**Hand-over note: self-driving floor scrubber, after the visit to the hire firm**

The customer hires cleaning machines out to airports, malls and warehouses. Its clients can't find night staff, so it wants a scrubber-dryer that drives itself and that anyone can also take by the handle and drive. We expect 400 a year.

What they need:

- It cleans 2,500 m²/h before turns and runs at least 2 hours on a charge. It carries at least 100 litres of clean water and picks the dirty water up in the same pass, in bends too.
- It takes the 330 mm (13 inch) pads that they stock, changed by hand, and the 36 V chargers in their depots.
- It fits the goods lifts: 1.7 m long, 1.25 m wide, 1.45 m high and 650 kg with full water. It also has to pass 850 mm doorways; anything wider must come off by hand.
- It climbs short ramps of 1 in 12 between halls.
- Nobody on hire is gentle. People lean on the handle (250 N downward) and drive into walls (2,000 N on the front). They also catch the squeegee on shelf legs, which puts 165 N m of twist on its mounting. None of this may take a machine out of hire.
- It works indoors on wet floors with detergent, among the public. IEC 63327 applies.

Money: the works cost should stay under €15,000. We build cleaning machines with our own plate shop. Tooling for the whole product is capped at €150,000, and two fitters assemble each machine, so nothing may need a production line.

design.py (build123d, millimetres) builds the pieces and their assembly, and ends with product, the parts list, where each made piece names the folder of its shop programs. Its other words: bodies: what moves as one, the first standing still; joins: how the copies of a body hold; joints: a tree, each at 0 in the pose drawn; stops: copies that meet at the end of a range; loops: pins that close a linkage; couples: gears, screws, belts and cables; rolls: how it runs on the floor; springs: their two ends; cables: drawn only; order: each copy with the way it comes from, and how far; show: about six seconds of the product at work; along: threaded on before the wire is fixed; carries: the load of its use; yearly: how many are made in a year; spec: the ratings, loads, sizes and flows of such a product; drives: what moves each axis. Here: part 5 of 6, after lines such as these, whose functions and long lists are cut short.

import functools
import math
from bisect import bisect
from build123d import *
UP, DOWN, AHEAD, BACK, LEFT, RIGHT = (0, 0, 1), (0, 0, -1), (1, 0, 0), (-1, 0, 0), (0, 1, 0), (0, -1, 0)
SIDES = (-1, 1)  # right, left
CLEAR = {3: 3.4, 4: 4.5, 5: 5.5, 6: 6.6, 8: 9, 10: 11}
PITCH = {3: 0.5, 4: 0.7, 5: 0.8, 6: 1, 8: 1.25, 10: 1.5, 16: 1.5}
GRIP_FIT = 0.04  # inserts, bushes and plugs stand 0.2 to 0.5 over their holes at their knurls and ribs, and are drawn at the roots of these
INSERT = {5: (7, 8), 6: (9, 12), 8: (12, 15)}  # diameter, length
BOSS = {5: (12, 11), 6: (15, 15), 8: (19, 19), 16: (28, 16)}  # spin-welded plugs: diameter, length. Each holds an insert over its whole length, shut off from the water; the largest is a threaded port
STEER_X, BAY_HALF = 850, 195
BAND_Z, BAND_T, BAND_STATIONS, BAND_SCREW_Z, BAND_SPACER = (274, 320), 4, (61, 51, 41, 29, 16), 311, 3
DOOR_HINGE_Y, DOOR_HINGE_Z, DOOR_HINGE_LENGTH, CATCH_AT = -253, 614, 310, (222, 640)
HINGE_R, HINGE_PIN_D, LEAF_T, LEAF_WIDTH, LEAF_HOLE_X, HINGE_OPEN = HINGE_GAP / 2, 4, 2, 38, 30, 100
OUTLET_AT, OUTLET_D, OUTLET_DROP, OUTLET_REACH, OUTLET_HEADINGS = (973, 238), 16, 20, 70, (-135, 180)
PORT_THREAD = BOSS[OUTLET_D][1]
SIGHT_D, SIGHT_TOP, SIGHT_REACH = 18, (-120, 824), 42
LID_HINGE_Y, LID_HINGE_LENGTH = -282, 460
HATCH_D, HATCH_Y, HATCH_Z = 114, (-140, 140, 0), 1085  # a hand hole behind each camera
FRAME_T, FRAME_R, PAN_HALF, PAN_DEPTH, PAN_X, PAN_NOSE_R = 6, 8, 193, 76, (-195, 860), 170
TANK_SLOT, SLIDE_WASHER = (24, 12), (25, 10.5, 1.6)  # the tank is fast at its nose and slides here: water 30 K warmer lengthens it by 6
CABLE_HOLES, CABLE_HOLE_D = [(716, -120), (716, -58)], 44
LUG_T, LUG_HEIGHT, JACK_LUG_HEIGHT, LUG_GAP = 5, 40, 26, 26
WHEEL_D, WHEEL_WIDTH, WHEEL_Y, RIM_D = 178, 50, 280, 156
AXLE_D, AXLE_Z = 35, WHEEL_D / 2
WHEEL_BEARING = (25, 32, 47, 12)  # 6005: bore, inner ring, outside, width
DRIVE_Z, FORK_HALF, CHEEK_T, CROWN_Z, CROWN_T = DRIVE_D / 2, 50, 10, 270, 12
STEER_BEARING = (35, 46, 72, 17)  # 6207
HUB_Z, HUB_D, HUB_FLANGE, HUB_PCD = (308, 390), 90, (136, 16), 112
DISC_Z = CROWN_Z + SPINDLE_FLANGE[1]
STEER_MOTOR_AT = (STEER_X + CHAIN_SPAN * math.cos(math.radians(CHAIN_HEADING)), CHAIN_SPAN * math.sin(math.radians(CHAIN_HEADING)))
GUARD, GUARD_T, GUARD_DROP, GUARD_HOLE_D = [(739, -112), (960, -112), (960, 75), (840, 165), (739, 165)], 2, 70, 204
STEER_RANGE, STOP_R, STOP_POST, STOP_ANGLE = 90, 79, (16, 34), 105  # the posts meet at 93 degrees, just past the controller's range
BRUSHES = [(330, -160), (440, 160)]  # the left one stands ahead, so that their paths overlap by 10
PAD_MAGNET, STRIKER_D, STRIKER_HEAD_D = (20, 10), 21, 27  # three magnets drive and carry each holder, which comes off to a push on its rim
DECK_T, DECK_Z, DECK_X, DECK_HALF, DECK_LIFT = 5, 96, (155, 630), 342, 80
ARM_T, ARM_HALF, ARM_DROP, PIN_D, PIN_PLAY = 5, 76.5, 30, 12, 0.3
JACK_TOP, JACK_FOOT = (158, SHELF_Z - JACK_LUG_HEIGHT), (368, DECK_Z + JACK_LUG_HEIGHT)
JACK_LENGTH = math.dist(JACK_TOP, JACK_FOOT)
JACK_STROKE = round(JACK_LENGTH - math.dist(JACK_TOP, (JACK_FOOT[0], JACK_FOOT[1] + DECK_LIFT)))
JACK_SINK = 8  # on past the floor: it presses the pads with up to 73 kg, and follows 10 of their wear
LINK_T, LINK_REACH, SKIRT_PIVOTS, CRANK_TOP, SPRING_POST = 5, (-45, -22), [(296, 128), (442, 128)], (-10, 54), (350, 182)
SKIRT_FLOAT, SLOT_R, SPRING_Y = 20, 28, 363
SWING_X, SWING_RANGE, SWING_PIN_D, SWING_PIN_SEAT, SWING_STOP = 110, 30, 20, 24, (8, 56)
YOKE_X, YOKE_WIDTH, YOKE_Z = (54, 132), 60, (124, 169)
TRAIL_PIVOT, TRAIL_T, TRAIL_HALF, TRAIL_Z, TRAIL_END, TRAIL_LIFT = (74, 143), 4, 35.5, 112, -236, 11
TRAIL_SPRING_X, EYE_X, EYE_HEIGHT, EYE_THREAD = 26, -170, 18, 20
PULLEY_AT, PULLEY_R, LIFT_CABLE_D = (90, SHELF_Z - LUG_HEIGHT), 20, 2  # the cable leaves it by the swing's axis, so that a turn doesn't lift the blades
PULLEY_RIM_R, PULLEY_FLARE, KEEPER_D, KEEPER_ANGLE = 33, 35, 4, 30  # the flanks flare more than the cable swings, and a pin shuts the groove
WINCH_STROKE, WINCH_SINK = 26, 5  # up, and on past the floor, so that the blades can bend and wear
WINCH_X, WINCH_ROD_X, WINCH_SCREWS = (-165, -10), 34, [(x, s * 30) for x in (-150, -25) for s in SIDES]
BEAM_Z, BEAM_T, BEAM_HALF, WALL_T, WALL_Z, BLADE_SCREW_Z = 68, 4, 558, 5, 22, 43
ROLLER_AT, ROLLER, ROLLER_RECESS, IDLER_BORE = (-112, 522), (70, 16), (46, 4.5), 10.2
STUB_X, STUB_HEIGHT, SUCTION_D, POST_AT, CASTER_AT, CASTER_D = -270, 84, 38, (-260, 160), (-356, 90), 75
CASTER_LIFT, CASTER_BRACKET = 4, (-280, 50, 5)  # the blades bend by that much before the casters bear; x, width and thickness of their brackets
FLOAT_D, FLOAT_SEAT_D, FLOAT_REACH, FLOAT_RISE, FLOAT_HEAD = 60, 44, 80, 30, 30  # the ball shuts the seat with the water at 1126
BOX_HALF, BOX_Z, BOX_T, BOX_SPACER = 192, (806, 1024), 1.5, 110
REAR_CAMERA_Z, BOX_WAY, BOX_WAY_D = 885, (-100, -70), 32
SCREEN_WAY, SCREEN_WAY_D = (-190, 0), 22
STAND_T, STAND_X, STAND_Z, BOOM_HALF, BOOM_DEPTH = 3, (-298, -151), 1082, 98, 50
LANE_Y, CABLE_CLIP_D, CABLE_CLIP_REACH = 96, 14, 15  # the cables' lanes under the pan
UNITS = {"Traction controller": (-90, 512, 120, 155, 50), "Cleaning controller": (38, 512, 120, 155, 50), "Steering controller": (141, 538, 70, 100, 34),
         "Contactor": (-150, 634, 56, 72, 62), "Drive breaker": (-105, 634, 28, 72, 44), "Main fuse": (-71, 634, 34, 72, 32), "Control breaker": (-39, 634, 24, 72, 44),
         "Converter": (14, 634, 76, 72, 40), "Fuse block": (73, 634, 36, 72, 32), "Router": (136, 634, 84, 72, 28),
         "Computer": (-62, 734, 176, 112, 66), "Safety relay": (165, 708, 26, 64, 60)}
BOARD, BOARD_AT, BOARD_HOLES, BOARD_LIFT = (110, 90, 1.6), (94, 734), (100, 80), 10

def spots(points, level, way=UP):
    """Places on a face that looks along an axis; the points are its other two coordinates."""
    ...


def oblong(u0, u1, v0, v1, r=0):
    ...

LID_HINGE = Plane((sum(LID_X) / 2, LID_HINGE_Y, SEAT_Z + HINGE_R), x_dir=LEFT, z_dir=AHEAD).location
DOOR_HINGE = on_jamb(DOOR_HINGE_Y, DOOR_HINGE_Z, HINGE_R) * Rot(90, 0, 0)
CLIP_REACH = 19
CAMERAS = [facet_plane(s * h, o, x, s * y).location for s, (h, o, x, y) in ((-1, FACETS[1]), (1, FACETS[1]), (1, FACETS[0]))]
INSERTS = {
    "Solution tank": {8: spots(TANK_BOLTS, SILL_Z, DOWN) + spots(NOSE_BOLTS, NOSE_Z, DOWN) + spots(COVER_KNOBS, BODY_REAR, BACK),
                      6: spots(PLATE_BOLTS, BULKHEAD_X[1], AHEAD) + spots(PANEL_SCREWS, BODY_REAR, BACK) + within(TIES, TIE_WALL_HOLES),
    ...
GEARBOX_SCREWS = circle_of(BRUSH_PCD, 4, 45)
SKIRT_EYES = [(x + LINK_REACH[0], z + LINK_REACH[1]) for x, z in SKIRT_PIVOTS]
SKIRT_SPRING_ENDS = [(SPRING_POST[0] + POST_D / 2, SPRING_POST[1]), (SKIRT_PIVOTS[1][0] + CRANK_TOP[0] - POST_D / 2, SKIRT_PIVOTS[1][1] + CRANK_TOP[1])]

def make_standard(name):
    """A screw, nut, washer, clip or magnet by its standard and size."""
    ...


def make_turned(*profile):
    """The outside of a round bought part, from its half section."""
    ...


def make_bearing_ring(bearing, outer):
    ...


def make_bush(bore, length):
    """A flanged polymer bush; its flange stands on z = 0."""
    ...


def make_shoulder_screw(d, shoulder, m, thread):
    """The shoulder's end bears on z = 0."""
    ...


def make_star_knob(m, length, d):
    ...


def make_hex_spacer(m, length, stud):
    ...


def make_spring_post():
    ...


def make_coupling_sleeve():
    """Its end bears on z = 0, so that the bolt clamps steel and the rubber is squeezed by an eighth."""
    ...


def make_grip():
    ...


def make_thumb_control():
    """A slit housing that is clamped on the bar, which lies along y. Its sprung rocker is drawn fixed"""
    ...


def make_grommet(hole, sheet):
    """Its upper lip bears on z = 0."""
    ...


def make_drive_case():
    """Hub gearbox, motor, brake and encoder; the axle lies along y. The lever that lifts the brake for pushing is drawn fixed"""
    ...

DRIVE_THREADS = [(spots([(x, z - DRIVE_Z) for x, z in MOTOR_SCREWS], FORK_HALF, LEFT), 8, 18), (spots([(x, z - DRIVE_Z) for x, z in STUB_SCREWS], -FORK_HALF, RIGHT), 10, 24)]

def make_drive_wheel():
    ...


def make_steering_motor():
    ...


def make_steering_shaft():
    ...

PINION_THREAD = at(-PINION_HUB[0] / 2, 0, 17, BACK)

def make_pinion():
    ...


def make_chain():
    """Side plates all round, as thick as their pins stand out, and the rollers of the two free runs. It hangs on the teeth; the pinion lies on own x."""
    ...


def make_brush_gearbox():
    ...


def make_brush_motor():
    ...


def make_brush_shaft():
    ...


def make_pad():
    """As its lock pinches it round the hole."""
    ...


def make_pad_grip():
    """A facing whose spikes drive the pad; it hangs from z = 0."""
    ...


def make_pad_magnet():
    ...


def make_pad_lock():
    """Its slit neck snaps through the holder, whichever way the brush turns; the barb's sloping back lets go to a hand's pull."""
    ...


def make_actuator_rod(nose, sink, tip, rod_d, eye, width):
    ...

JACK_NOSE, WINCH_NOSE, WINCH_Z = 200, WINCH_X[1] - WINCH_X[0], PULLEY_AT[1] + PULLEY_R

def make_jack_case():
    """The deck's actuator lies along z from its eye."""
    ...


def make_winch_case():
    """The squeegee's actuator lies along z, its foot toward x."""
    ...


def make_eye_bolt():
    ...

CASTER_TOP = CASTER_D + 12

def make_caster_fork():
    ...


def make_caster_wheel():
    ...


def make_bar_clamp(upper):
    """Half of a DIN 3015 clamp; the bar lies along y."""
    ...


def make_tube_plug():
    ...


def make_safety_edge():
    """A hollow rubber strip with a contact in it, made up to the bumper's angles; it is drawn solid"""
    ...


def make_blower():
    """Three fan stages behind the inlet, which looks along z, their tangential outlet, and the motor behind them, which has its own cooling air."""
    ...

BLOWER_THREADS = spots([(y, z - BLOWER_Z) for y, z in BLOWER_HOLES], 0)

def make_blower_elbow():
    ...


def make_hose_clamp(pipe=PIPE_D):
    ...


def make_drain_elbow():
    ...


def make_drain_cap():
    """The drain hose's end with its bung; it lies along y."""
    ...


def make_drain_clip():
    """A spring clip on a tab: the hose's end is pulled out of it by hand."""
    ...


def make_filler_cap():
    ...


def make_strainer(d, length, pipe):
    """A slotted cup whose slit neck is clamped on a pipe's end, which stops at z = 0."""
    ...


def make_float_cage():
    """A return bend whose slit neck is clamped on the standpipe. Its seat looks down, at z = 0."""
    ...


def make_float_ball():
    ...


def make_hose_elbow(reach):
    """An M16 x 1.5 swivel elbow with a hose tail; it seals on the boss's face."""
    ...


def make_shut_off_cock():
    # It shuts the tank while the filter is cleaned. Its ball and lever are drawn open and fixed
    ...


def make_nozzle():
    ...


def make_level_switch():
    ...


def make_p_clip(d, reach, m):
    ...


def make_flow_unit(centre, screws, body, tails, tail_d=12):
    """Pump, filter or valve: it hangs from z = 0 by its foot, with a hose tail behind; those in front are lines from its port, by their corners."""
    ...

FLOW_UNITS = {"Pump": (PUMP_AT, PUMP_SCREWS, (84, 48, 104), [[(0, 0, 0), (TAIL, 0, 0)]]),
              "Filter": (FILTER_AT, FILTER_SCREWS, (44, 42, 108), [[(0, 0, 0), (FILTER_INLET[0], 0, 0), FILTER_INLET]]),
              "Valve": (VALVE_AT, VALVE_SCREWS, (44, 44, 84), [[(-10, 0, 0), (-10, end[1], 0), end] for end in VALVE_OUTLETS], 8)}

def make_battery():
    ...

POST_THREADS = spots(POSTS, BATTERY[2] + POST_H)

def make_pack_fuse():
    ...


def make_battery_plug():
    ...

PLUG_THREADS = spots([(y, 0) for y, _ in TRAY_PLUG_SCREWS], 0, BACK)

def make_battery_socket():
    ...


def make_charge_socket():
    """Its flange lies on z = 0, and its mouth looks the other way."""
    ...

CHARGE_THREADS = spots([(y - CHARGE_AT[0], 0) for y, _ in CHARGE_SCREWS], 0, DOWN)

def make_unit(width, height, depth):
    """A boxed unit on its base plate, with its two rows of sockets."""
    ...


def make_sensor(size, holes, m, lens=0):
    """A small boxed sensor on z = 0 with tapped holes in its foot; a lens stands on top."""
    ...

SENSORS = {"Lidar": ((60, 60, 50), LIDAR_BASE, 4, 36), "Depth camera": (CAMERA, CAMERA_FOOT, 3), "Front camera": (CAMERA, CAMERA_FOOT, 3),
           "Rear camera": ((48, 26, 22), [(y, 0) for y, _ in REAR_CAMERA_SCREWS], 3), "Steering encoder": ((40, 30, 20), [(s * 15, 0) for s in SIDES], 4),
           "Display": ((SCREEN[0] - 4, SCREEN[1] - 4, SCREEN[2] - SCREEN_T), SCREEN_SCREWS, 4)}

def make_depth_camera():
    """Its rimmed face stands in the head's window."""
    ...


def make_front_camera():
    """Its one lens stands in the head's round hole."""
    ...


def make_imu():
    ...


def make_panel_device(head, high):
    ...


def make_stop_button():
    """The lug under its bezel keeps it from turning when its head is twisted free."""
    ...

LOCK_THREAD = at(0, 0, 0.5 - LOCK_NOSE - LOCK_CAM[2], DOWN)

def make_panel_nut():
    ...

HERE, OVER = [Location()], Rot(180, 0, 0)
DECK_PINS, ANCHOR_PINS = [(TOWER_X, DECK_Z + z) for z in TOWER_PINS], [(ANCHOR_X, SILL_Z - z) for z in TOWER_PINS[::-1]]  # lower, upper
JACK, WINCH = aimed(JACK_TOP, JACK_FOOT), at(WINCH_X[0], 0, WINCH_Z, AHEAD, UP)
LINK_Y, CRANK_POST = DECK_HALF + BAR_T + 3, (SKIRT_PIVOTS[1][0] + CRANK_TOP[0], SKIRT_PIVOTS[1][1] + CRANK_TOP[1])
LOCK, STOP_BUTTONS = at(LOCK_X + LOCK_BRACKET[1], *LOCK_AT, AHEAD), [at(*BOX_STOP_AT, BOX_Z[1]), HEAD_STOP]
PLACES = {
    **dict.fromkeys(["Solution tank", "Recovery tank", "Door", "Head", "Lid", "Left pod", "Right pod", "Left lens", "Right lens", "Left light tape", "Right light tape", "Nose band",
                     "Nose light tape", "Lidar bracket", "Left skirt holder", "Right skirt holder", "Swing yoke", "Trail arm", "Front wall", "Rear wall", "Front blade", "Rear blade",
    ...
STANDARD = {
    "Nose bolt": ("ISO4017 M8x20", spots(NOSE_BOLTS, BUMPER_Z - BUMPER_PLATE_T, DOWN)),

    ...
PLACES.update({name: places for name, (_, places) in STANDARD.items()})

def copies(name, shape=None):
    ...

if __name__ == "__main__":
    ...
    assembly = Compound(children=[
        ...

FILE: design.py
        *copies("Tank bolt", make_shoulder_screw(10, 8, 8, 13)),  # Tank bolt
        *copies("Slide washer", make_turned(*oblong(SLIDE_WASHER[1] / 2, SLIDE_WASHER[0] / 2, 0, SLIDE_WASHER[2]))),  # Slide washer
        *copies("Safety edge", make_safety_edge()),  # Safety edge
        *copies("Tube plug", make_tube_plug()),  # Tube plug
        *copies("Wheel bearing inner", make_bearing_ring(WHEEL_BEARING, False)),  # Wheel bearing inner
        *copies("Wheel bearing outer", make_bearing_ring(WHEEL_BEARING, True)),  # Wheel bearing outer
        *copies("Steering bearing inner", make_bearing_ring(STEER_BEARING, False)),  # Steering bearing inner
        *copies("Steering bearing outer", make_bearing_ring(STEER_BEARING, True)),  # Steering bearing outer
        *copies("Drive unit", make_drive_case()),  # Drive unit
        *copies("Drive wheel", make_drive_wheel()),  # Drive wheel
        *copies("Steering motor", make_steering_motor()),  # Steering motor
        *copies("Steering shaft", make_steering_shaft()),  # Steering shaft
        *copies("Pinion", make_pinion()),  # Pinion
        *copies("Chain", make_chain()),  # Chain
        *copies("Steering encoder", make_sensor(*SENSORS["Steering encoder"])),  # Steering encoder
        *copies("Inertial unit", make_imu()),  # Inertial unit
        *copies("Pivot bush", make_bush(PIN_D, ARM_T)),  # Pivot bush
        *copies("Swing bush", make_bush(SWING_PIN_D, 15)),  # Swing bush
        *copies("Deck actuator", make_jack_case()),  # Deck actuator
        *copies("Deck actuator rod", make_actuator_rod(JACK_NOSE, JACK_SINK, JACK_LENGTH, 20, 12, LUG_GAP - 1)),  # Deck actuator rod
        *copies("Squeegee actuator", make_winch_case()),  # Squeegee actuator
        *copies("Squeegee actuator rod", make_actuator_rod(WINCH_NOSE, WINCH_SINK, WINCH_ROD_X - WINCH_X[0], 14, 8, 12)),  # Squeegee actuator rod
        *copies("Brush gearbox", make_brush_gearbox()),  # Brush gearbox
        *copies("Brush motor", make_brush_motor()),  # Brush motor
        *copies("Brush shaft", make_brush_shaft()),  # Brush shaft
        *copies("Pad", make_pad()),  # Pad
        *copies("Pad lock", make_pad_lock()),  # Pad lock
        *copies("Pad grip", make_pad_grip()),  # Pad grip
        *copies("Pad magnet", make_pad_magnet()),  # Pad magnet
        *copies("Coupling sleeve", make_coupling_sleeve()),  # Coupling sleeve
        *copies("Skirt dowel", make_turned(*oblong(1.2, 2 + GRIP_FIT / 2, 0, 12))),  # Skirt dowel
        *copies("Nozzle", make_nozzle()),  # Nozzle
        *copies("Pivot screw", make_shoulder_screw(8, 6, 5, LINK_T)),  # Pivot screw
        *copies("Roller screw", make_shoulder_screw(10, 12, 8, 13)),  # Roller screw
        *copies("Spring post", make_spring_post()),  # Spring post
        *copies("Strap knob", make_star_knob(5, 12, 30)),  # Strap knob
        *copies("Cover knob", make_star_knob(8, 16, 40)),  # Cover knob
        *copies("Beam knob", make_star_knob(10, 20, 50)),  # Beam knob
        *copies("Eye bolt", make_eye_bolt()),  # Eye bolt
        *copies("Cable keeper", make_turned(*oblong(1.2, (KEEPER_D + GRIP_FIT) / 2, 0, LUG_GAP + 2 * LUG_T))),  # Cable keeper
        *copies("Caster fork", make_caster_fork()),  # Caster fork
        *copies("Caster wheel", make_caster_wheel()),  # Caster wheel
        *copies("Battery", make_battery()),  # Battery
        *copies("Pack fuse", make_pack_fuse()),  # Pack fuse
        *copies("Battery plug", make_battery_plug()),  # Battery plug
        *copies("Battery socket", make_battery_socket()),  # Battery socket
        *copies("Charge socket", make_charge_socket()),  # Charge socket
        *copies("Blower", make_blower()),  # Blower
        *copies("Blower elbow", make_blower_elbow()),  # Blower elbow
        *copies("Hose clamp", make_hose_clamp()),  # Hose clamp
        *copies("Basket clamp", make_hose_clamp(SUCTION_D)),  # Basket clamp
        *copies("Band spacer", make_turned(*oblong(CLEAR[3] / 2, 3, 0, BAND_SPACER))),  # Band spacer
        *copies("Pan grommet", make_grommet(CABLE_HOLE_D, FRAME_T)),  # Pan grommet

        *copies("Box grommet", make_grommet(BOX_WAY_D, 2)),  # Box grommet
        *copies("Stand grommet", make_grommet(SCREEN_WAY_D, 2 * STAND_T)),  # Stand grommet
        *copies("Float cage", make_float_cage()),  # Float cage
        *copies("Float ball", make_float_ball()),  # Float ball
        *copies("Debris basket", make_strainer(84, 110, SUCTION_D)),  # Debris basket
        *copies("Drain elbow", make_drain_elbow()),  # Drain elbow
        *copies("Drain cap", make_drain_cap()),  # Drain cap
        *copies("Drain clip", make_drain_clip()),  # Drain clip
        *copies("Shut-off cock", make_shut_off_cock()),  # Shut-off cock
        *copies("Head washer", make_standard("ISO7089 M6")),  # Head washer
        *copies("Cable clip", make_p_clip(CABLE_CLIP_D, CABLE_CLIP_REACH, 5)),  # Cable clip
        *copies("Shield grommet", make_grommet(SCREEN_WAY_D, 3)),  # Shield grommet
        *copies("Guard spacer", make_hex_spacer(6, GUARD_DROP, 10)),  # Guard spacer
        *copies("Filler cap", make_filler_cap()),  # Filler cap
        *copies("Outlet elbow", make_hose_elbow(OUTLET_REACH)),  # Outlet elbow
        *copies("Sight elbow", make_hose_elbow(SIGHT_REACH)),  # Sight elbow
        *copies("Hose clip", make_p_clip(SIGHT_D, CLIP_REACH, 3)),  # Hose clip
        *copies("Level switch", make_level_switch()),  # Level switch
        *copies("Pump", make_flow_unit(*FLOW_UNITS["Pump"])),  # Pump
        *copies("Filter", make_flow_unit(*FLOW_UNITS["Filter"])),  # Filter
        *copies("Valve", make_flow_unit(*FLOW_UNITS["Valve"])),  # Valve
        *copies("Display", make_sensor(*SENSORS["Display"])),  # Display
        *copies("Grip", make_grip()),  # Grip
        *copies("Speed control", make_thumb_control()),  # Speed control
        *copies("Steering control", make_thumb_control()),  # Steering control
        *copies("Bar clamp", make_bar_clamp(True)),  # Bar clamp
        *copies("Bar clamp cap", make_bar_clamp(False)),  # Bar clamp cap
        *copies("Box spacer", make_hex_spacer(6, BOX_SPACER, 12)),  # Box spacer
        *copies("Board spacer", make_hex_spacer(3, BOARD_LIFT, 6)),  # Board spacer
        *copies("Stop button", make_stop_button()),  # Stop button
        *copies("Key switch", make_panel_device(26, 20)),  # Key switch
        *copies("Sounder", make_panel_device(29, 15)),  # Sounder
        *copies("Panel nut", make_panel_nut()),  # Panel nut
        *copies("Rear camera", make_sensor(*SENSORS["Rear camera"])),  # Rear camera
        *copies("Depth camera", make_depth_camera()),  # Depth camera
        *copies("Front camera", make_front_camera()),  # Front camera
        *copies("Lidar", make_sensor(*SENSORS["Lidar"])),  # Lidar
        *copies("Traction controller", make_unit(*UNITS["Traction controller"][2:])),  # Traction controller
        *copies("Cleaning controller", make_unit(*UNITS["Cleaning controller"][2:])),  # Cleaning controller
        *copies("Steering controller", make_unit(*UNITS["Steering controller"][2:])),  # Steering controller
        *copies("Contactor", make_unit(*UNITS["Contactor"][2:])),  # Contactor
        *copies("Main fuse", make_unit(*UNITS["Main fuse"][2:])),  # Main fuse
        *copies("Drive breaker", make_unit(*UNITS["Drive breaker"][2:])),  # Drive breaker
        *copies("Control breaker", make_unit(*UNITS["Control breaker"][2:])),  # Control breaker
        *copies("Fuse block", make_unit(*UNITS["Fuse block"][2:])),  # Fuse block
        *copies("Safety relay", make_unit(*UNITS["Safety relay"][2:])),  # Safety relay
        *copies("Converter", make_unit(*UNITS["Converter"][2:])),  # Converter
        *copies("Router", make_unit(*UNITS["Router"][2:])),  # Router
        *copies("Computer", make_unit(*UNITS["Computer"][2:])),  # Computer
        *copies("Nose bolt"),  # Nose bolt
        *copies("Pod bolt"),  # Pod bolt
        *copies("Wheel bolt"),  # Wheel bolt
        *copies("Hub bolt"),  # Hub bolt
        *copies("Spindle bolt"),  # Spindle bolt
        *copies("Stop screw"),  # Stop screw
        *copies("Disc stop bolt"),  # Disc stop bolt
        *copies("Spindle cap screw"),  # Spindle cap screw
        *copies("Encoder magnet"),  # Encoder magnet
        *copies("Drive bolt"),  # Drive bolt
        *copies("Stub bolt"),  # Stub bolt
        *copies("Steering motor screw"),  # Steering motor screw
        *copies("Motor plate washer"),  # Motor plate washer
        *copies("Motor plate bolt"),  # Motor plate bolt
        *copies("Guard bolt"),  # Guard bolt
        *copies("Cable clip screw"),  # Cable clip screw
        *copies("Pinion set screw"),  # Pinion set screw
        *copies("Doubler screw"),  # Doubler screw
        *copies("Encoder screw"),  # Encoder screw
        *copies("Lidar bracket screw"),  # Lidar bracket screw
        *copies("Lidar screw"),  # Lidar screw
        *copies("Rear lidar screw"),  # Rear lidar screw
        *copies("Pin clip"),  # Pin clip
        *copies("Lug pin clip"),  # Lug pin clip
        *copies("Gearbox bolt"),  # Gearbox bolt
        *copies("Shaft bolt"),  # Shaft bolt
        *copies("Coupling bolt"),  # Coupling bolt
        *copies("Magnet bolt"),  # Magnet bolt
        *copies("Nozzle nut"),  # Nozzle nut
        *copies("Block screw"),  # Block screw
        *copies("Block nut"),  # Block nut
        *copies("Bar screw"),  # Bar screw
        *copies("Strap bolt"),  # Strap bolt
        *copies("Spring plate screw"),  # Spring plate screw
        *copies("Spring seat"),  # Spring seat
        *copies("Squeegee nut"),  # Squeegee nut
        *copies("Foot bolt"),  # Foot bolt
        *copies("Caster nut"),  # Caster nut
        *copies("Actuator screw"),  # Actuator screw
        *copies("Flow screw"),  # Flow screw
        *copies("Rail screw"),  # Rail screw
        *copies("Plug screw"),  # Plug screw
        *copies("Socket screw"),  # Socket screw
        *copies("Hold-down screw"),  # Hold-down screw
        *copies("Tray bolt washer"),  # Tray bolt washer
        *copies("Tray bolt"),  # Tray bolt
        *copies("Charge socket screw"),  # Charge socket screw
        *copies("Rear panel screw"),  # Rear panel screw
        *copies("Tie bolt"),  # Tie bolt
        *copies("Floor bolt"),  # Floor bolt
        *copies("Blower bracket screw"),  # Blower bracket screw
        *copies("Blower screw"),  # Blower screw
        *copies("Drain cap screw"),  # Drain cap screw
        *copies("Lock bracket screw"),  # Lock bracket screw
        *copies("Lock cam screw"),  # Lock cam screw
        *copies("Lid hinge screw"),  # Lid hinge screw
        *copies("Door hinge screw"),  # Door hinge screw
        *copies("Lens screw"),  # Lens screw
        *copies("Band screw"),  # Band screw
        *copies("Clip screw"),  # Clip screw
        *copies("Latch screw"),  # Latch screw
        *copies("Head bolt"),  # Head bolt
        *copies("Window screw"),  # Window screw
        *copies("Window nut"),  # Window nut
        *copies("Camera screw"),  # Camera screw
        *copies("Console bolt"),  # Console bolt
        *copies("Clamp screw"),  # Clamp screw
        *copies("Clamp nut"),  # Clamp nut
        *copies("Display screw"),  # Display screw
        *copies("Switch panel screw"),  # Switch panel screw
        *copies("Plate screw"),  # Plate screw
        *copies("Unit screw"),  # Unit screw
        *copies("Board screw"),  # Board screw
    ])


# ================================================================ the product
def each(*names):
    return [f"{name}-{k + 1}" for name in names for k in range(len(PLACES[name]))]


def some(name, first, last=None):
    return each(name)[first - 1:last or first]


def share(k, *names, of=2):
    """The k-th share of each piece's copies: 0 is the right side, 1 the left."""
    return [c for name in names for c in each(name)[k * len(PLACES[name]) // of:(k + 1) * len(PLACES[name]) // of]]


def seated(kind, moulding):
    """A moulding's copies of each size of "Boss" or "Insert"."""
    return [c for m in (BOSS if kind == "Boss" else INSERT) for c, p in zip(each(f"{kind} M{m}"), PLACES[f"{kind} M{m}"]) if any(p is q for q in INSERTS[moulding].get(m, []))]


def place_of(copy):
    name, number = copy.rsplit("-", 1)
    return PLACES[name][int(number) - 1]


def xyz(vector):
    return [round(v, 4) + 0 for v in Vector(vector)]


def own(place, way=UP):
    """A direction of a place's own, in the product."""
    return xyz((place * Pos(*way)).position - place.position)


def male(d, length, pitch=None, start=0):
    return [{"male": True, "d": d, "pitch": pitch or PITCH[d], "from": [0, 0, start], "to": [0, 0, start - length]}]


def female(places, d, depth, pitch=None):
    return [{"male": False, "d": d, "pitch": pitch or PITCH[d], "from": xyz(p.position), "to": xyz((p * Pos(0, 0, -depth)).position)} for p in places]


def made(material, finish, *names):
    return {name: {"folder": name.lower().replace(" ", "_").replace("-", "_"), "material": material, "finish": finish} for name in names}


def bought(what, material, finish, grams, threads=()):
    return {"bought": what, "material": material, "finish": finish, "grams": grams, **({"threads": threads} if threads else {})}


def sensor(name, what, grams):
    _, holes, m, *_ = SENSORS[name]
    return bought(what, "aluminium", BLACK_PLASTIC, grams, female(spots(holes, 0, DOWN), m, 2 * m))


CHARCOAL, BLACK, BLACK_PLASTIC, RED = "#363b41 plastic", "black paint", "black plastic", "#b02a38 plastic"
STEEL, STAINLESS, ALUMINIUM = "mild steel S235", "stainless steel 304", "aluminium 6061-T6"
WHEEL_DRIVE = "wheel drive: 36 V 800 W brushless motor, 25:1 planetary gearbox, spring brake with hand release, encoder, 250 x 80 polyurethane tyre"
STEER_DRIVE = "brushless servo motor 36 V 150 W with 40:1 planetary gearhead, keyed shaft 16"
BRUSH_DRIVE = "geared DC motor 36 V 375 W, 10:1, 220 rpm, keyed shaft 20, IP65"
JACK_DRIVE = "linear actuator 36 V 2500 N, self-locking lead screw with sprung nut, limit switches and potentiometer, IP66"
WINCH_DRIVE = "linear actuator 36 V 500 N, self-locking lead screw, limit switches, IP66"
FLOAT = "float shut-off for 50 pipe: return bend, cage and 60 ball"
KEY_LOCK = "quarter-turn key lock M22 x 1 with T cam"
CASTER = "rigid stem caster 75 x 25, M10 stem, polyurethane wheel"

PIECES = {
    **made("HDPE", CHARCOAL, "Solution tank", "Recovery tank", "Door", "Head", "Lid", "Left pod", "Right pod"),
    **made("HDPE", BLACK_PLASTIC, "Standpipe", "Conduit", "Inlet pipe", "Battery rail"),
    **made("acrylic", "#f2f8ff plastic", "Left lens", "Right lens"), **made("acrylic", "#5a78ff plastic", "Nose band"),
    **made(STEEL, BLACK, "Frame pan", "Doubler", "Tank shelf", "Axle leg", "Rear axle", "Swing bearer", "Swing pin", "Swing stop", "Link tower", "Lug", "Jack lug", "Nose strut", "Nose plate",
           "Bumper plate", "Bumper bar", "Bumper corner", "Fork crown", "Motor cheek", "Stub cheek", "Lidar bracket", "Deck plate", "Lift arm", "Skirt bar", "Skirt link", "Skirt crank",
           "Left skirt holder", "Right skirt holder", "Spring plate", "Trail arm", "Carrier", "Battery tray", "Battery cover", "Tray stop", "Rear panel", "Lock bracket",
           "Screen housing", "Screen stand", "Screen boom", "Boom foot", "Handlebar", "Switch box", "Head latch", "Chain guard"),
    **made(STEEL, "zinc steel", "Steering hub", "Spindle spacer", "Wheel spacer", "Motor plate", "Chain disc", "Stop post", "Encoder bracket", "Blower bracket", "Lug pin"),
    **made("steel C45", "blackened steel", "Spindle"),
    **made(STAINLESS, "stainless steel", "Tank tie", "Arm pin", "Trail pin", "Thrust washer", "Skirt strap", "Beam plate", "Front wall", "Rear wall",
           "Front strap", "Rear strap", "Suction stub", "Beam post", "Caster bracket", "Spindle cap"),
    **made(STAINLESS, BLACK, "Exhaust stub"), **made("stainless steel 430", "stainless steel", "Pad striker"), **made("phenolic laminate", "#7a5230 plastic", "Hold-down"),
    **made(ALUMINIUM, "aluminium", "Wheel hub", "Wheel cap", "Brush hub", "Skirt block", "Swing yoke"), **made(ALUMINIUM, BLACK, "Pressure foot"),
    **made("aluminium 5052-H32", "aluminium", "Camera bracket", "Electronics plate"), **made("aluminium 5052-H32", BLACK, "Switch panel"),
    **made("rubber", "#1f7fb0 plastic", "Tyre"),
    **made("rubber NR", RED, "Skirt", "Front blade", "Rear blade"), **made("rubber EPDM", "black rubber", "Coupling disc"),
    **made("foam", "black rubber", "Silencer"), **made("PP", BLACK_PLASTIC, "Pad holder"), **made("acetal (POM)", "#8c9094 plastic", "Roller", "Pulley"),
    **made(STAINLESS, "stainless steel", "Skirt spring", "Trail spring"), **made("FR4", "green plastic", "Interface board"),
    **{name: {"bought": standard, "material": "stainless steel", "finish": "stainless steel"} for name, (standard, _) in STANDARD.items()},  # A2, for the wet
    **{name: {"bought": STANDARD[name][0]} for name in ("Encoder magnet", "Window screw", "Window nut", "Clamp nut")},
    "Head washer": bought("bonded sealing washer M6, stainless with EPDM lip", "stainless steel", "stainless steel", 1),
    "Wheel bearing inner": {"bought": "BEARING 6005"}, "Wheel bearing outer": {"bought": "BEARING 6005"},  # the sealed kind, 2RS
    "Steering bearing inner": bought("sealed ball bearing 6207-2RS, 35 x 72 x 17", "steel", "steel", 95), "Steering bearing outer": bought("sealed ball bearing 6207-2RS, 35 x 72 x 17", "steel", "steel", 195),
    **{f"Insert M{m}": bought(f"knurled heat-set insert M{m} x {PITCH[m]}, {d} x {length}", "brass", "brass", round((d * d - m * m) * length / 150, 1), female(HERE, m, length))
       for m, (d, length) in INSERT.items()},
    **{f"Boss M{m}": bought(f"blind spin-weld boss {BOSS[m][0]} x {BOSS[m][1]} for an M{m} insert", "HDPE", CHARCOAL, round((BOSS[m][0] ** 2 * BOSS[m][1] - d * d * length) / 1350, 1))
       for m, (d, length) in INSERT.items()},
    "Boss M16": bought("spin-weld tank port M16 x 1.5", "HDPE", CHARCOAL, 6, female(HERE, OUTLET_D, PORT_THREAD)),
    "Tank bolt": bought("shoulder screw 10 x 8, M8", "stainless steel", "stainless steel", 19, male(8, 13)), "Slide washer": bought("washer 10.5 x 25 x 1.6", "stainless steel", "stainless steel", 5),
    "Lid seal": bought("lip seal with a 15 foot, spliced to a ring of 1580", "rubber EPDM", "black rubber", 185),
    "Safety edge": bought("self-adhesive safety edge 30 x 20, 660 long, with 8.2 kOhm end resistor", "rubber EPDM", "black rubber", 260),
    "Door lock": bought(KEY_LOCK, "zinc", BLACK, 35, male(22, 18, 1)), "Door lock plug": bought(KEY_LOCK, "brass", BLACK, 35, female([LOCK_THREAD], 4, 9)),
    "Door lock cam": bought(KEY_LOCK, "steel", "zinc steel", 6),
    **{f"{side} light tape": bought("LED tape 12 V 5 W white, 8 wide, polyurethane coat", "TPU", "white plastic", 14) for side in ("Left", "Right")},
    "Nose light tape": bought("LED tape 12 V 6 W blue, 8 wide, polyurethane coat", "TPU", "blue plastic", 16),
    **{f"{what} hinge {part}": bought(f"{kind} of a continuous stop hinge, {length} long", "stainless steel", "stainless steel", round(length * grams))
       for what, length in (("Lid", LID_HINGE_LENGTH), ("Door", DOOR_HINGE_LENGTH)) for part, kind, grams in (("leaf", "fixed leaf", 0.67), ("flap", "free leaf", 0.64), ("pin", "pin", 0.1))},
    "Door magnet": bought("pot magnet 25 x 6 with M5 stud, 150 N", "steel", "nickel", 24, male(5, 8)), "Door striker": bought("magnet striker 25 x 2 with M5 stud", "steel", "zinc steel", 9, male(5, 8)),
    "Band spacer": bought("spacer 3.4 x 6 x 3", "PA6", "white plastic", 0.1),
    "Tube plug": bought("ribbed plug for 30 x 30 x 2 tube", "LDPE", BLACK_PLASTIC, 6),
    "Drive unit": bought(WHEEL_DRIVE, "steel", "dark grey paint", 19000, [t for row in DRIVE_THREADS for t in female(*row)]), "Drive wheel": bought(WHEEL_DRIVE, "steel", "#3c3c3c plastic", 6000),
    "Steering motor": bought(STEER_DRIVE, "steel", BLACK, 3900), "Steering shaft": bought(STEER_DRIVE, "steel", "steel", 130),
    "Pinion": bought("chain sprocket 08B-1, 12 teeth, bore 16 with keyway", "steel", "blackened steel", 170, female([PINION_THREAD], 6, 9)),
    "Chain": bought("roller chain ISO 606 08B-1, 56 links with a joining link", "steel", "blackened steel", 490),
    "Steering encoder": sensor("Steering encoder", "absolute magnetic angle encoder 12 V, 14 bit", 45), "Inertial unit": bought("inertial unit 12 V 1 W, CAN", "aluminium", "#d06a20 paint", 60),
    "Pivot bush": bought("flanged polymer bush 12 x 14 x 6", "PA6", "#55585c plastic", 1), "Swing bush": bought("flanged polymer bush 20 x 22 x 16", "PA6", "#55585c plastic", 2),
    "Deck actuator": bought(JACK_DRIVE, "aluminium", BLACK, 1900), "Deck actuator rod": bought(JACK_DRIVE, "stainless steel", "stainless steel", 300),
    "Squeegee actuator": bought(WINCH_DRIVE, "aluminium", BLACK, 850), "Squeegee actuator rod": bought(WINCH_DRIVE, "stainless steel", "stainless steel", 100),
    "Brush gearbox": bought(BRUSH_DRIVE, "aluminium", "aluminium", 3400, female(spots(GEARBOX_SCREWS, 0, DOWN), 8, 14)), "Brush motor": bought(BRUSH_DRIVE, "steel", BLACK, 4600),
    "Brush shaft": bought(BRUSH_DRIVE, "steel", "steel", 250, female([OVER], 8, 20)),
    "Pad": bought("floor pad 330 (13 inch), non-woven", "felt", "#7d2a30 plastic", 140), "Pad lock": bought("snap-in pad centre lock for a 36 hole", "PP", BLACK_PLASTIC, 30),
    "Pad grip": bought("spiked pad-driver facing 316", "PP", BLACK_PLASTIC, 62), "Coupling sleeve": bought("flanged spacer 6.4 x 10 x 7", "stainless steel", "stainless steel", 5),
    "Pad magnet": bought("pot magnet 20 x 10 in a stainless sleeve, M6 thread, 40 N", "stainless steel", "stainless steel", 21, female(HERE, 6, PAD_MAGNET[1] - 1)),
    "Cable keeper": bought("spring pin ISO 8752 4 x 36", "stainless steel", "stainless steel", 2.3),
    "Nozzle": bought("bulkhead hose tail 8 mm, M10", "brass", "brass", 20, male(10, 15)), "Skirt dowel": bought("spring pin ISO 8752 4 x 12", "stainless steel", "stainless steel", 0.8),
    "Pivot screw": bought("shoulder screw 8 x 6, M5", "stainless steel", "stainless steel", 8, male(5, LINK_T)),
    "Roller screw": bought("shoulder screw 10 x 12, M8", "stainless steel", "stainless steel", 22, male(8, 13)),
    "Spring post": bought("spring anchor post 6 x 26, M5", "stainless steel", "stainless steel", 7, male(5, LINK_T)),
    "Strap knob": bought("star knob M5 x 12", "stainless steel", "stainless steel", 40, male(5, 12)), "Cover knob": bought("star knob M8 x 16", "PA6", BLACK_PLASTIC, 26, male(8, 16)),
    "Beam knob": bought("star knob M10 x 20", "PA6", BLACK_PLASTIC, 50, male(10, 20)), "Eye bolt": bought("eye bolt M8 x 20", "stainless steel", "stainless steel", 52, male(8, EYE_THREAD)),
    "Caster fork": bought(CASTER, "steel", "zinc steel", 130, male(10, 42, start=CASTER_TOP + 42)), "Caster wheel": bought(CASTER, "PA6", "#8c9094 plastic", 90),
    "Battery": bought("sealed AGM lead-acid battery 6 V 225 Ah, BCI group GC2", "PP", "#55595e plastic", 33000, female(POST_THREADS, 8, 14)),
    "Pack fuse": bought("battery terminal fuse 200 A with M8 stud", "PA6", BLACK_PLASTIC, 45, male(8, 12)),
    "Battery plug": bought("blind-mate power plug 2 x 175 A", "PC", "#8c9094 plastic", 150, female(PLUG_THREADS, 4, 8)),
    "Battery socket": bought("blind-mate power socket 2 x 175 A, floating 3 mm", "PC", "#8c9094 plastic", 170),
    "Charge socket": bought("charging socket 2 x 175 A with pilot contact", "PC", "red plastic", 170, female(CHARGE_THREADS, 4, 8)),
    "Blower": bought("three-stage bypass vacuum blower 36 V 560 W, tangential outlet 38", "steel", "zinc steel", 3100, female(BLOWER_THREADS, 5, 10)),
    "Blower elbow": bought("EPDM hose elbow, bore 50", "rubber EPDM", "black rubber", 110), "Hose clamp": bought("worm-drive hose clamp 50 to 70", "stainless steel", "stainless steel", 25),
    "Float cage": bought(FLOAT, "PP", "white plastic", 110), "Float ball": bought(FLOAT, "PP", "white plastic", 20),
    "Debris basket": bought("debris strainer for 38 pipe", "PP", BLACK_PLASTIC, 80), "Basket clamp": bought("worm-drive hose clamp 32 to 50", "stainless steel", "stainless steel", 22),
    "Drain clip": {**bought("spring tool clip 44", "spring steel", "zinc steel", 18), "flexible": True},
    "Drain elbow": bought("spin-weld hose elbow 32", "HDPE", BLACK_PLASTIC, 45), "Drain cap": bought("drain hose end with expanding bung", "PP", BLACK_PLASTIC, 90),
    **{f"{where} grommet": bought(f"cable grommet for a {hole} hole", "rubber EPDM", "black rubber", hole // 8)
       for where, hole in (("Pan", CABLE_HOLE_D), ("Box", BOX_WAY_D), ("Stand", SCREEN_WAY_D), ("Shield", SCREEN_WAY_D))},
    "Filler cap": bought("vented push-in tank cap 50", "rubber EPDM", "black rubber", 55),
    "Outlet elbow": bought("swivel hose elbow M16 x 1.5 with face seal and 13 mm tail", "brass", "brass", 110, male(OUTLET_D, PORT_THREAD)),
    "Shut-off cock": bought("angled ball cock M16 x 1.5 with face seal and 13 mm tail", "brass", "brass", 130, male(OUTLET_D, PORT_THREAD)),
    "Sight elbow": bought("short swivel hose elbow M16 x 1.5 with face seal and 13 mm tail", "PP", "#e2b416 plastic", 12, male(OUTLET_D, PORT_THREAD)),
    "Level switch": bought("side-mounted float switch M16 x 1.5 with face seal, 12 V", "PP", "white plastic", 25, male(OUTLET_D, PORT_THREAD)),
    "Hose clip": bought("P-clip 18", "stainless steel", "blackened steel", 8), "Cable clip": bought("lined P-clip cable clamp 14", "stainless steel", "stainless steel", 6),
    "Pump": bought("diaphragm pump 36 V 30 W, 4 l/min", "PP", BLACK_PLASTIC, 650), "Filter": bought("line strainer 80 mesh with bowl", "PP", "white plastic", 160),
    "Valve": bought("solenoid water valve 36 V 8 W, normally shut, two 8 mm outlets", "PP", BLACK_PLASTIC, 220),
    "Display": sensor("Display", "touch display 12.1 inch, 12 V 15 W, IP65", 1900), "Grip": bought("handlebar grip 22 x 122", "rubber", "black rubber", 60),
    "Speed control": bought("clamp-on thumb throttle for a 22 bar, 5 V, forward and reverse, hold to run", "PA6", BLACK_PLASTIC, 90),
    "Steering control": bought("clamp-on thumb rocker for a 22 bar, 5 V, proportional, sprung to the middle", "PA6", BLACK_PLASTIC, 90),
    "Bar clamp": bought("tube clamp DIN 3015 for 22, body", "PP", BLACK_PLASTIC, 22), "Bar clamp cap": bought("tube clamp DIN 3015 for 22, cap", "PP", BLACK_PLASTIC, 15),
    "Box spacer": bought("hexagon spacer M6 x 110, male and female", "steel", "zinc steel", 75, male(6, 12) + female([Pos(0, 0, BOX_SPACER)], 6, 13.8)),
    "Guard spacer": bought("hexagon spacer M6 x 70, male and female", "steel", "zinc steel", 48, male(6, 10) + female([Pos(0, 0, GUARD_DROP)], 6, 13.8)),
    "Board spacer": bought("hexagon spacer M3 x 10, male and female", "brass", "brass", 2, male(3, 6) + female([Pos(0, 0, BOARD_LIFT)], 3, 6.9)),
    **{name: bought(what + ", 22 mm", "PA6", finish, 70, male(22, 14, 1)) for name, what, finish in (
        ("Stop button", "emergency stop button, two normally closed contacts", "red plastic"), ("Key switch", "key switch 36 V 10 A", "chrome"), ("Sounder", "sounder 12 V 0.3 W", BLACK_PLASTIC))},
    "Panel nut": bought("panel nut M22 x 1", "PA6", BLACK_PLASTIC, 3, female([Pos(0, 0, 5)], 22, 5, 1)),
    "Rear camera": sensor("Rear camera", "wide-angle camera 5 V 1.5 W, USB", 35), "Depth camera": sensor("Depth camera", "stereo depth camera 5 V 3 W, USB", 75),
    "Front camera": sensor("Front camera", "single-lens wide-angle camera 5 V 1.5 W, USB", 40), "Lidar": sensor("Lidar", "2D lidar 270 degrees, 12 V 4 W, Ethernet", 250),
    **{name: bought(what, "aluminium", finish, grams) for name, what, finish, grams in (
        ("Traction controller", "brushless motor controller 36 V 90 A with brake output, throttle and safe-torque-off inputs, CAN", BLACK, 1200),
        ("Cleaning controller", "scrubber controller 36 V: 2 x 30 A brush, 30 A blower, 2 x 10 A actuator, pump and valve outputs, fused 15 A outlet, CAN", BLACK, 1300),
        ("Steering controller", "servo controller 36 V 15 A, CAN", BLACK, 300), ("Contactor", "main contactor 36 V 150 A with mirror contact, coil 12 V 8 W", BLACK_PLASTIC, 450),
        ("Main fuse", "fuse 150 A in holder", BLACK_PLASTIC, 110), ("Converter", "DC converter 36 V to 12 V 200 W", "aluminium", 380),
        ("Drive breaker", "push-to-reset circuit breaker 45 A", BLACK_PLASTIC, 90), ("Control breaker", "push-to-reset circuit breaker 10 A", BLACK_PLASTIC, 60),
        ("Fuse block", "blade fuse block 12 V with minus bar: 10, 5, 3 and 1 A", BLACK_PLASTIC, 80),
        ("Safety relay", "two-channel safety relay 12 V 2 W for stop buttons and a safety edge", "#e2b416 plastic", 150),
        ("Router", "LTE and Wi-Fi router with Ethernet switch, 12 V 8 W", "dark grey paint", 290), ("Computer", "fanless navigation computer 12 V 60 W", "aluminium", 1700))},
}

SIDE_NAMES = ("right", "left")
BODIES = {
    "frame": each("Frame pan"),
    "fork": each("Spindle", "Spindle spacer", "Spindle cap", "Spindle cap screw", "Encoder magnet", "Steering bearing inner", "Chain disc", "Spindle bolt", "Disc stop bolt", "Fork crown",
                 "Motor cheek", "Stub cheek", "Drive unit", "Drive bolt", "Stub bolt") + some("Stop post", 3) + some("Cable clip", 5) + some("Cable clip screw", 5),
    "drive wheel": each("Drive wheel"),
    "pinion": each("Steering shaft", "Pinion", "Pinion set screw"),
    "lower arm": some("Lift arm", 1) + some("Pivot bush", 1, 4),
    "upper arm": some("Lift arm", 2) + some("Pivot bush", 5, 8),
    "deck": each("Deck plate", "Brush gearbox", "Brush motor", "Gearbox bolt", "Nozzle", "Nozzle nut", "Skirt block", "Block screw", "Block nut", "Skirt bar", "Bar screw", "Skirt dowel")
    + some("Link tower", 2) + some("Jack lug", 3, 4) + some("Arm pin", 3, 4) + some("Pin clip", 3, 4) + some("Pin clip", 8, 9) + some("Lug pin", 3) + some("Lug pin clip", 3)
    + some("Pivot screw", 1, 4) + some("Spring post", 1, 2) + each("Skirt spring"),
    "deck actuator": each("Deck actuator"),
    "deck actuator rod": each("Deck actuator rod"),
    "yoke": each("Swing yoke", "Swing bush", "Spring plate", "Spring plate screw", "Trail spring") + some("Pivot bush", 9, 10) + some("Spring seat", 2) + some("Squeegee nut", 1),
    "squeegee": each("Trail arm", "Trail pin", "Eye bolt", "Carrier", "Pressure foot", "Foot bolt", "Beam plate", "Front wall", "Rear wall", "Front blade", "Rear blade", "Front strap", "Rear strap",
                     "Suction stub", "Beam post", "Beam knob", "Roller screw", "Caster bracket", "Caster fork", "Caster nut") + some("Pin clip", 5) + some("Spring seat", 1) + some("Strap knob", 3, 12)
    + some("Squeegee nut", 2, 5),
    "squeegee actuator rod": each("Squeegee actuator rod"),
    "pulley": each("Pulley"),
    "lid": each("Lid", "Lid hinge flap") + seated("Boss", "Lid") + seated("Insert", "Lid") + share(1, "Lid hinge screw"),
    "door": each("Door", "Door striker", "Door hinge flap", "Lock bracket", "Lock bracket screw", "Door lock") + some("Panel nut", 5) + seated("Boss", "Door") + seated("Insert", "Door")
    + share(1, "Door hinge screw"),
    "lock plug": each("Door lock plug", "Door lock cam", "Lock cam screw"),
    "float": each("Float ball"),
}


def hinge(name, on, moves, point, axis, span=None, **more):
    point = (point[0], 0, point[1]) if len(point) == 2 else point
    return {"name": name, "type": "hinge", "on": on, "moves": moves, "at": xyz(point), "axis": xyz(axis), **({"range": span} if span else {}), **more}


def slide(name, on, moves, place, span, **more):
    return {"name": name, "type": "slide", "on": on, "moves": moves, "at": xyz(place.position), "axis": own(place, DOWN), "range": span, **more}


def loop(a, b, point, y=0):
    return {"between": [a, b], "at": [point[0], y, point[1]], "axis": LEFT}


JACK_RANGE, WINCH_RANGE = [-JACK_SINK, JACK_STROKE], [-WINCH_SINK, WINCH_STROKE]
CABLE_RATIO = round(TRAIL_LIFT / WINCH_STROKE, 4)
JOINTS = [
    hinge("steering", "frame", "fork", (STEER_X, HUB_Z[0]), UP, [-STEER_RANGE, STEER_RANGE]),
    hinge("traction", "fork", "drive wheel", (STEER_X, DRIVE_Z), LEFT),
    hinge("steering pinion", "frame", "pinion", (*STEER_MOTOR_AT, DISC_Z), UP),
    hinge("deck actuator tilt", "frame", "deck actuator", JACK_TOP, LEFT),
    slide("deck lift", "deck actuator", "deck actuator rod", JACK, JACK_RANGE),
    hinge("lower arm", "frame", "lower arm", ANCHOR_PINS[0], LEFT),
    hinge("upper arm", "frame", "upper arm", ANCHOR_PINS[1], LEFT),
    hinge("deck pivot", "upper arm", "deck", DECK_PINS[1], LEFT),
    hinge("squeegee swing", "frame", "yoke", (SWING_X, YOKE_Z[0]), UP, [-SWING_RANGE, SWING_RANGE]),
    hinge("squeegee tilt", "yoke", "squeegee", TRAIL_PIVOT, LEFT, [round(end * CABLE_RATIO, 2) for end in WINCH_RANGE]),
    slide("squeegee lift", "frame", "squeegee actuator rod", WINCH, WINCH_RANGE),
    hinge("pulley", "frame", "pulley", PULLEY_AT, LEFT),
    hinge("lid", "frame", "lid", tuple(LID_HINGE.position), own(LID_HINGE), [0, HINGE_OPEN], holds_by="hand"),  # its weight keeps it open; suction draws it onto its seal
    hinge("door", "frame", "door", tuple(DOOR_HINGE.position), own(DOOR_HINGE), [0, HINGE_OPEN], holds_by="hand", after={"door lock": 90}),  # unlocked, the magnet keeps it shut
    hinge("door lock", "door", "lock plug", tuple(LOCK.position), AHEAD, holds_by=["Door lock plug-1", "Door lock-1"]),  # its wafers hold it once the key is out
    slide("float", "frame", "float", PLACES["Float ball"][0] * OVER, [0, FLOAT_RISE], holds_by="load"),
]
LOOPS = [loop("lower arm", "deck", DECK_PINS[0]), loop("deck actuator rod", "deck", JACK_FOOT)]
STOPS = [*(("deck lift", end, "Deck actuator rod-1", "Deck actuator-1") for end in JACK_RANGE),  # the actuators' own switches end their strokes just before
         *(("squeegee lift", end, "Squeegee actuator rod-1", "Squeegee actuator-1") for end in WINCH_RANGE),
         ("squeegee swing", -SWING_RANGE, "Trail arm-1", "Swing stop-2"), ("squeegee swing", SWING_RANGE, "Trail arm-1", "Swing stop-1"),
         *(("float", end, "Float ball-1", "Float cage-1") for end in (0, FLOAT_RISE)),
         ("lid", 0, "Lid-1", "Lid seal-1"), ("lid", HINGE_OPEN, "Lid hinge flap-1", "Lid hinge leaf-1"),
         ("door", 0, "Door striker-1", "Door magnet-1"), ("door", HINGE_OPEN, "Door hinge flap-1", "Door hinge leaf-1")]
SPRINGS = [{"copy": "Trail spring-1", "from": ["squeegee", [TRAIL_SPRING_X, 0, TRAIL_Z + TRAIL_T]], "to": ["yoke", [TRAIL_SPRING_X, 0, YOKE_Z[1]]]}]
for k, (s, side) in enumerate(zip(SIDES, SIDE_NAMES)):
    y, (x0, z0), (x1, z1) = s * LINK_Y, *SKIRT_SPRING_ENDS
    BODIES.update({
        f"{side} wheel": share(k, "Wheel hub", "Tyre", "Wheel bearing outer"),
        f"{side} brush": share(k, "Brush shaft", "Brush hub", "Coupling disc", "Coupling sleeve", "Coupling bolt", "Magnet bolt", "Pad magnet", "Pad striker", "Pad holder", "Pad grip", "Pad", "Pad lock")
        + share(k, "Thrust washer", "Shaft bolt", of=3),
        f"{side} crank": share(k, "Skirt crank") + some("Spring post", 3 + k) + some("Pivot screw", 6 + 2 * k),
        f"{side} link": share(k, "Skirt link") + some("Pivot screw", 5 + 2 * k),
        f"{side} skirt": each(f"{side.title()} skirt holder") + share(k, "Skirt", "Skirt strap", "Strap bolt") + some("Strap knob", k + 1),
        f"{side} roller": share(k, "Roller"), f"{side} caster": share(k, "Caster wheel")})
    JOINTS += [
        hinge(f"{side} wheel", "frame", f"{side} wheel", (0, s * WHEEL_Y, AXLE_Z), LEFT),
        hinge(f"{side} brush", "deck", f"{side} brush", (*BRUSHES[k], DECK_Z), (0, 0, -s)),
        hinge(f"{side} skirt float", "deck", f"{side} crank", (SKIRT_PIVOTS[1][0], y, SKIRT_PIVOTS[1][1]), LEFT, [0, SKIRT_FLOAT]),
        hinge(f"{side} skirt link", "deck", f"{side} link", (SKIRT_PIVOTS[0][0], y, SKIRT_PIVOTS[0][1]), LEFT),
        hinge(f"{side} skirt eye", f"{side} crank", f"{side} skirt", (SKIRT_EYES[1][0], y, SKIRT_EYES[1][1]), LEFT),
        hinge(f"{side} roller", "squeegee", f"{side} roller", (ROLLER_AT[0], s * ROLLER_AT[1], BEAM_Z), UP),
        hinge(f"{side} caster", "squeegee", f"{side} caster", (CASTER_AT[0], s * CASTER_AT[1], CASTER_LIFT + CASTER_D / 2), LEFT)]
    LOOPS.append(loop(f"{side} link", f"{side} skirt", SKIRT_EYES[0], y))
    STOPS += [(f"{side} skirt float", angle, f"Skirt crank-{k + 1}", f"Skirt dowel-{k + 1}") for angle in (0, SKIRT_FLOAT)]
    SPRINGS.append({"copy": f"Skirt spring-{k + 1}", "from": ["deck", [x0, s * SPRING_Y, z0]], "to": [f"{side} crank", [x1, s * SPRING_Y, z1]]})


def joined(how, base, others):
    return [[copy, base, how] for copy in others]


def paired(how, first, second):
    return [[a, b, how] for a, b in zip(first, second)]


JOINS = [
    *joined("weld", "Frame pan-1", each("Doubler", "Tank shelf", "Nose strut", "Exhaust stub") + some("Link tower", 1)), *joined("weld", "Nose plate-1", each("Nose strut", "Bumper plate")),
    *joined("weld", "Tank shelf-1", each("Axle leg", "Lug") + some("Jack lug", 1, 2)), *joined("weld", "Rear axle-1", each("Axle leg", "Swing stop")),
    *joined("weld", "Swing bearer-1", each("Axle leg", "Swing pin")), *paired("weld", each("Swing stop"), each("Axle leg")),
    *joined("weld", "Bumper bar-1", each("Bumper corner", "Bumper plate")), *joined("weld", "Bumper plate-1", each("Bumper corner")), *paired("press", each("Tube plug"), each("Bumper corner")),
    *joined("weld", "Fork crown-1", each("Motor cheek", "Stub cheek")), *joined("weld", "Deck plate-1", some("Link tower", 2) + some("Jack lug", 3, 4)),
    ["Carrier-1", "Trail arm-1", "weld"], *joined("weld", "Beam plate-1", each("Front wall", "Rear wall", "Suction stub", "Beam post", "Caster bracket")),
    *joined("weld", "Battery tray-1", each("Battery cover", "Tray stop")),
    *joined("weld", "Screen stand-1", each("Screen housing", "Screen boom")), ["Boom foot-1", "Screen boom-1", "weld"],
    *joined("weld", "Recovery tank-1", each("Standpipe", "Conduit", "Inlet pipe", "Drain elbow")), *paired("weld", each("Pad grip"), each("Pad holder")),  # by hot air, spin and ultrasound
    *(join for moulding in INSERTS for join in joined("weld", f"{moulding}-1", seated("Boss", moulding))),
    *(join for m in INSERT for join in paired("press", each(f"Insert M{m}"), each(f"Boss M{m}"))),  # they are melted in with a hot tool
    *(join for k, holder in enumerate(each("Pad holder")) for join in joined("press", holder, share(k, "Pad striker"))),
    *paired("magnet", each("Pad striker"), each("Pad magnet")), *paired("snap", each("Pad lock"), each("Pad holder")),
    *joined("press", "Cable keeper-1", each("Lug")), *joined("glue", "Safety edge-1", each("Bumper bar", "Bumper corner")), *joined("press", "Screen stand-1", each("Clamp nut")),
    *(join for k, bracket in enumerate(each("Camera bracket")) for join in joined("press", bracket, share(k, "Window nut", of=3))),
    *paired("overmould", each("Tyre"), each("Wheel hub")), *(join for k in (0, 1) for join in joined("press", f"Wheel hub-{k + 1}", share(k, "Wheel bearing outer"))),
    *joined("press", "Steering hub-1", each("Steering bearing outer")), ["Encoder magnet-1", "Spindle cap-1", "glue"],
    *joined("press", "Lift arm-1", some("Pivot bush", 1, 4)), *joined("press", "Lift arm-2", some("Pivot bush", 5, 8)), *joined("press", "Swing yoke-1", some("Pivot bush", 9, 10) + each("Swing bush")),
    *paired("press", each("Skirt dowel"), each("Skirt bar")), *joined("press", "Handlebar-1", each("Grip")), *joined("clamp", "Handlebar-1", each("Bar clamp cap", "Speed control", "Steering control")),
    *paired("glue", each("Left light tape", "Right light tape", "Nose light tape", "Silencer"), each("Left lens", "Right lens", "Nose band", "Exhaust stub")),

    ["Lid seal-1", "Recovery tank-1", "press"], ["Filler cap-1", "Solution tank-1", "press"],
    *joined("rests", "Battery tray-1", each("Battery")),  # they stand in the tray, and the hold-down lies across all six
    *paired("press", each("Lid hinge pin", "Door hinge pin"), each("Lid hinge leaf", "Door hinge leaf")),  # the hinges come whole, their pins staked
    *paired("press", each("Pan grommet", "Box grommet", "Stand grommet", "Shield grommet"),
            ["Frame pan-1", "Frame pan-1", "Rear panel-1", "Switch box-1", "Switch box-1", "Screen stand-1", "Lidar bracket-1"]),
    *joined("clamp", "Blower elbow-1", some("Hose clamp", 1, 2) + each("Standpipe", "Blower")), ["Drain cap-1", "Drain clip-1", "clamp"],
    *paired("clamp", ["Hose clamp-3", "Basket clamp-1"], each("Float cage", "Debris basket")),
    *paired("press", each("Float cage", "Debris basket"), each("Standpipe", "Inlet pipe")),  # their slit necks are drawn shut on the pipes by those clamps
]


# ---------------------------------------------------------------- order of assembly
def first(*names):
    return [{"put": list(names)}]


def put(names, way, travel):
    """Several copies that go in together, or one."""
    return [{"put": [names] if isinstance(names, str) else names, "from": xyz(way), "travel": travel}]


def led(names, *moves):
    return [{"put": [names] if isinstance(names, str) else names, "path": [xyz(move) for move in moves]}]


def reached(names, way):
    """Copies that a hand brings in round corners, one by one; way gives the moves for a copy's place."""
    return [step for copy in names for step in led(copy, *way(place_of(copy).position))]


def run_in(names, travel=30, way=UP):
    """Each copy along its own axis; those that lie alike go in one step."""
    steps = {}
    for copy in names:
        steps.setdefault(tuple(own(place_of(copy), way)), []).append(copy)
    return [step for direction, alike in steps.items() for step in put(alike, direction, travel)]


def built(name, *steps):
    return [{"group": name, "steps": [step for part in steps for step in part]}]


def with_inserts(moulding, *steps):
    return built(moulding.lower(), first(f"{moulding}-1"), run_in(seated("Boss", moulding)), run_in(seated("Insert", moulding)), *steps)


def pinned(pin, clip, travel):
    return run_in([pin], travel) + run_in([clip], 25, BACK)


def arm_pinned(n):
    return pinned(f"Arm pin-{n}", f"Pin clip-{n}", 190) + run_in([f"Pin clip-{n + 5}"], 25, BACK)


def bearing(name, k, way, travel):
    return put([f"{name} inner-{k}", f"{name} outer-{k}"], way, travel)


def brush_steps(k):
    side, n, sleeves = SIDE_NAMES[k], k + 1, share(k, "Coupling sleeve")
    return [*put([f"Brush gearbox-{n}", f"Brush motor-{n}", f"Brush shaft-{n}"], UP, 160), *run_in(share(k, "Gearbox bolt")),
            *built(f"{side} pad driver", first(f"Brush hub-{n}"), put(f"Coupling disc-{n}", DOWN, 30), run_in(sleeves, 60), run_in(share(k, "Coupling bolt")),
                   put(share(k, "Pad magnet"), DOWN, 30), run_in(share(k, "Magnet bolt"), 60)),
            *put(f"@{side} pad driver", DOWN, 70), *put(f"Thrust washer-{n}", DOWN, 70), *run_in([f"Shaft bolt-{n}"], 70),
            *built(f"{side} pad", first(f"Pad holder-{n}"), put(share(k, "Pad striker") + [f"Pad grip-{n}"], DOWN, 30), put(f"Pad-{n}", DOWN, 30), put(f"Pad lock-{n}", DOWN, 40)),
            *put(f"@{side} pad", DOWN, 50)]


def skirt_steps(k):
    side, n, out = SIDE_NAMES[k], k + 1, (0, SIDES[k], 0)
    return [*put(f"Skirt bar-{n}", out, 30), *run_in(share(k, "Bar screw", "Skirt dowel")), *put(share(k, "Skirt link", "Skirt crank"), out, 30),
            *run_in(some("Pivot screw", 2 * k + 1, 2 * k + 2) + [f"Spring post-{n}", f"Spring post-{n + 2}"]), *put(f"Skirt spring-{n}", UP, 40),
            *built(f"{side} skirt", first(f"{side.title()} skirt holder-1"), put(f"Skirt-{n}", out, 40), put(f"Skirt strap-{n}", out, 40), run_in(share(k, "Strap bolt") + some("Strap knob", n))),
            *put(f"@{side} skirt", out, 90), *run_in(some("Pivot screw", 2 * k + 5, 2 * k + 6))]


def wheel_steps(k):
    side, n, out = SIDE_NAMES[k], k + 1, Vector(0, SIDES[k], 0)
    return [*with_inserts(f"{side.title()} pod"), *put(f"@{side} pod", out, 160), *run_in(share(k, "Pod bolt")),
            *built(f"{side} wheel", first(f"Wheel hub-{n}"), put(f"Tyre-{n}", out, 60), bearing("Wheel bearing", 2 * k + 1, -out, 30), put(f"Wheel spacer-{n}", out, 50),
                   bearing("Wheel bearing", 2 * k + 2, out, 30)), *put(f"@{side} wheel", out, 100), *run_in([f"Wheel cap-{n}"]), *run_in([f"Wheel bolt-{n}"])]


def lens_steps(k):
    side = SIDE_NAMES[k]
    return [*built(f"{side} light", first(f"{side.title()} lens-1"), put(f"{side.title()} light tape-1", (0, -SIDES[k], 0), 70)), *put(f"@{side} light", (0, SIDES[k], 0), 70)]


def camera_steps(k):
    n, inward, camera = k + 1, Vector(own(CAMERAS[k], DOWN)), each("Depth camera", "Front camera")[k]
    middle = (CAMERAS[k] * Pos(0, 0, -76)).position
    return [*built(f"camera {n}", first(f"Camera bracket-{n}"), run_in(share(k, "Window nut", of=3)), run_in([camera], 40), run_in(some("Camera screw", 2 * k + 1, 2 * k + 2))),
            *led(f"@camera {n}", inward * 60, (-110, 0, 0), (0, HATCH_Y[k] - middle.Y, HATCH_Z - middle.Z), (-210, 0, 0)), *run_in(share(k, "Window screw", of=3))]


# Each weldment is welded up and coated before anything is fitted to it; the steps of a group run on without that pause
ORDER = [
    # the frame is welded up
    *first("Frame pan-1"), *put("Doubler-1", UP, 90), *put(["Tank shelf-1", "Link tower-1", *each("Nose strut")], DOWN, 40), *put("Nose plate-1", DOWN, 30), *put("Exhaust stub-1", LEFT, 120),
    *built("bumper", first("Bumper bar-1"), put(each("Bumper corner"), UP, 40), put("Bumper plate-1", UP, 30)), *put("@bumper", DOWN, 40),
    *put(each("Axle leg", "Lug") + some("Jack lug", 1, 2), DOWN, 290), *put("Rear axle-1", LEFT, 640), *put(each("Swing stop"), BACK, 210),
    *built("swing bearer", first("Swing bearer-1"), put("Swing pin-1", DOWN, 60)), *put("@swing bearer", DOWN, 190), *run_in(each("Tube plug")), *put("Silencer-1", DOWN, 220),
    # steering and drive
    *built("steering hub", first("Steering hub-1"), bearing("Steering bearing", 1, DOWN, 30), put("Spindle spacer-1", UP, 80), bearing("Steering bearing", 2, UP, 30)),
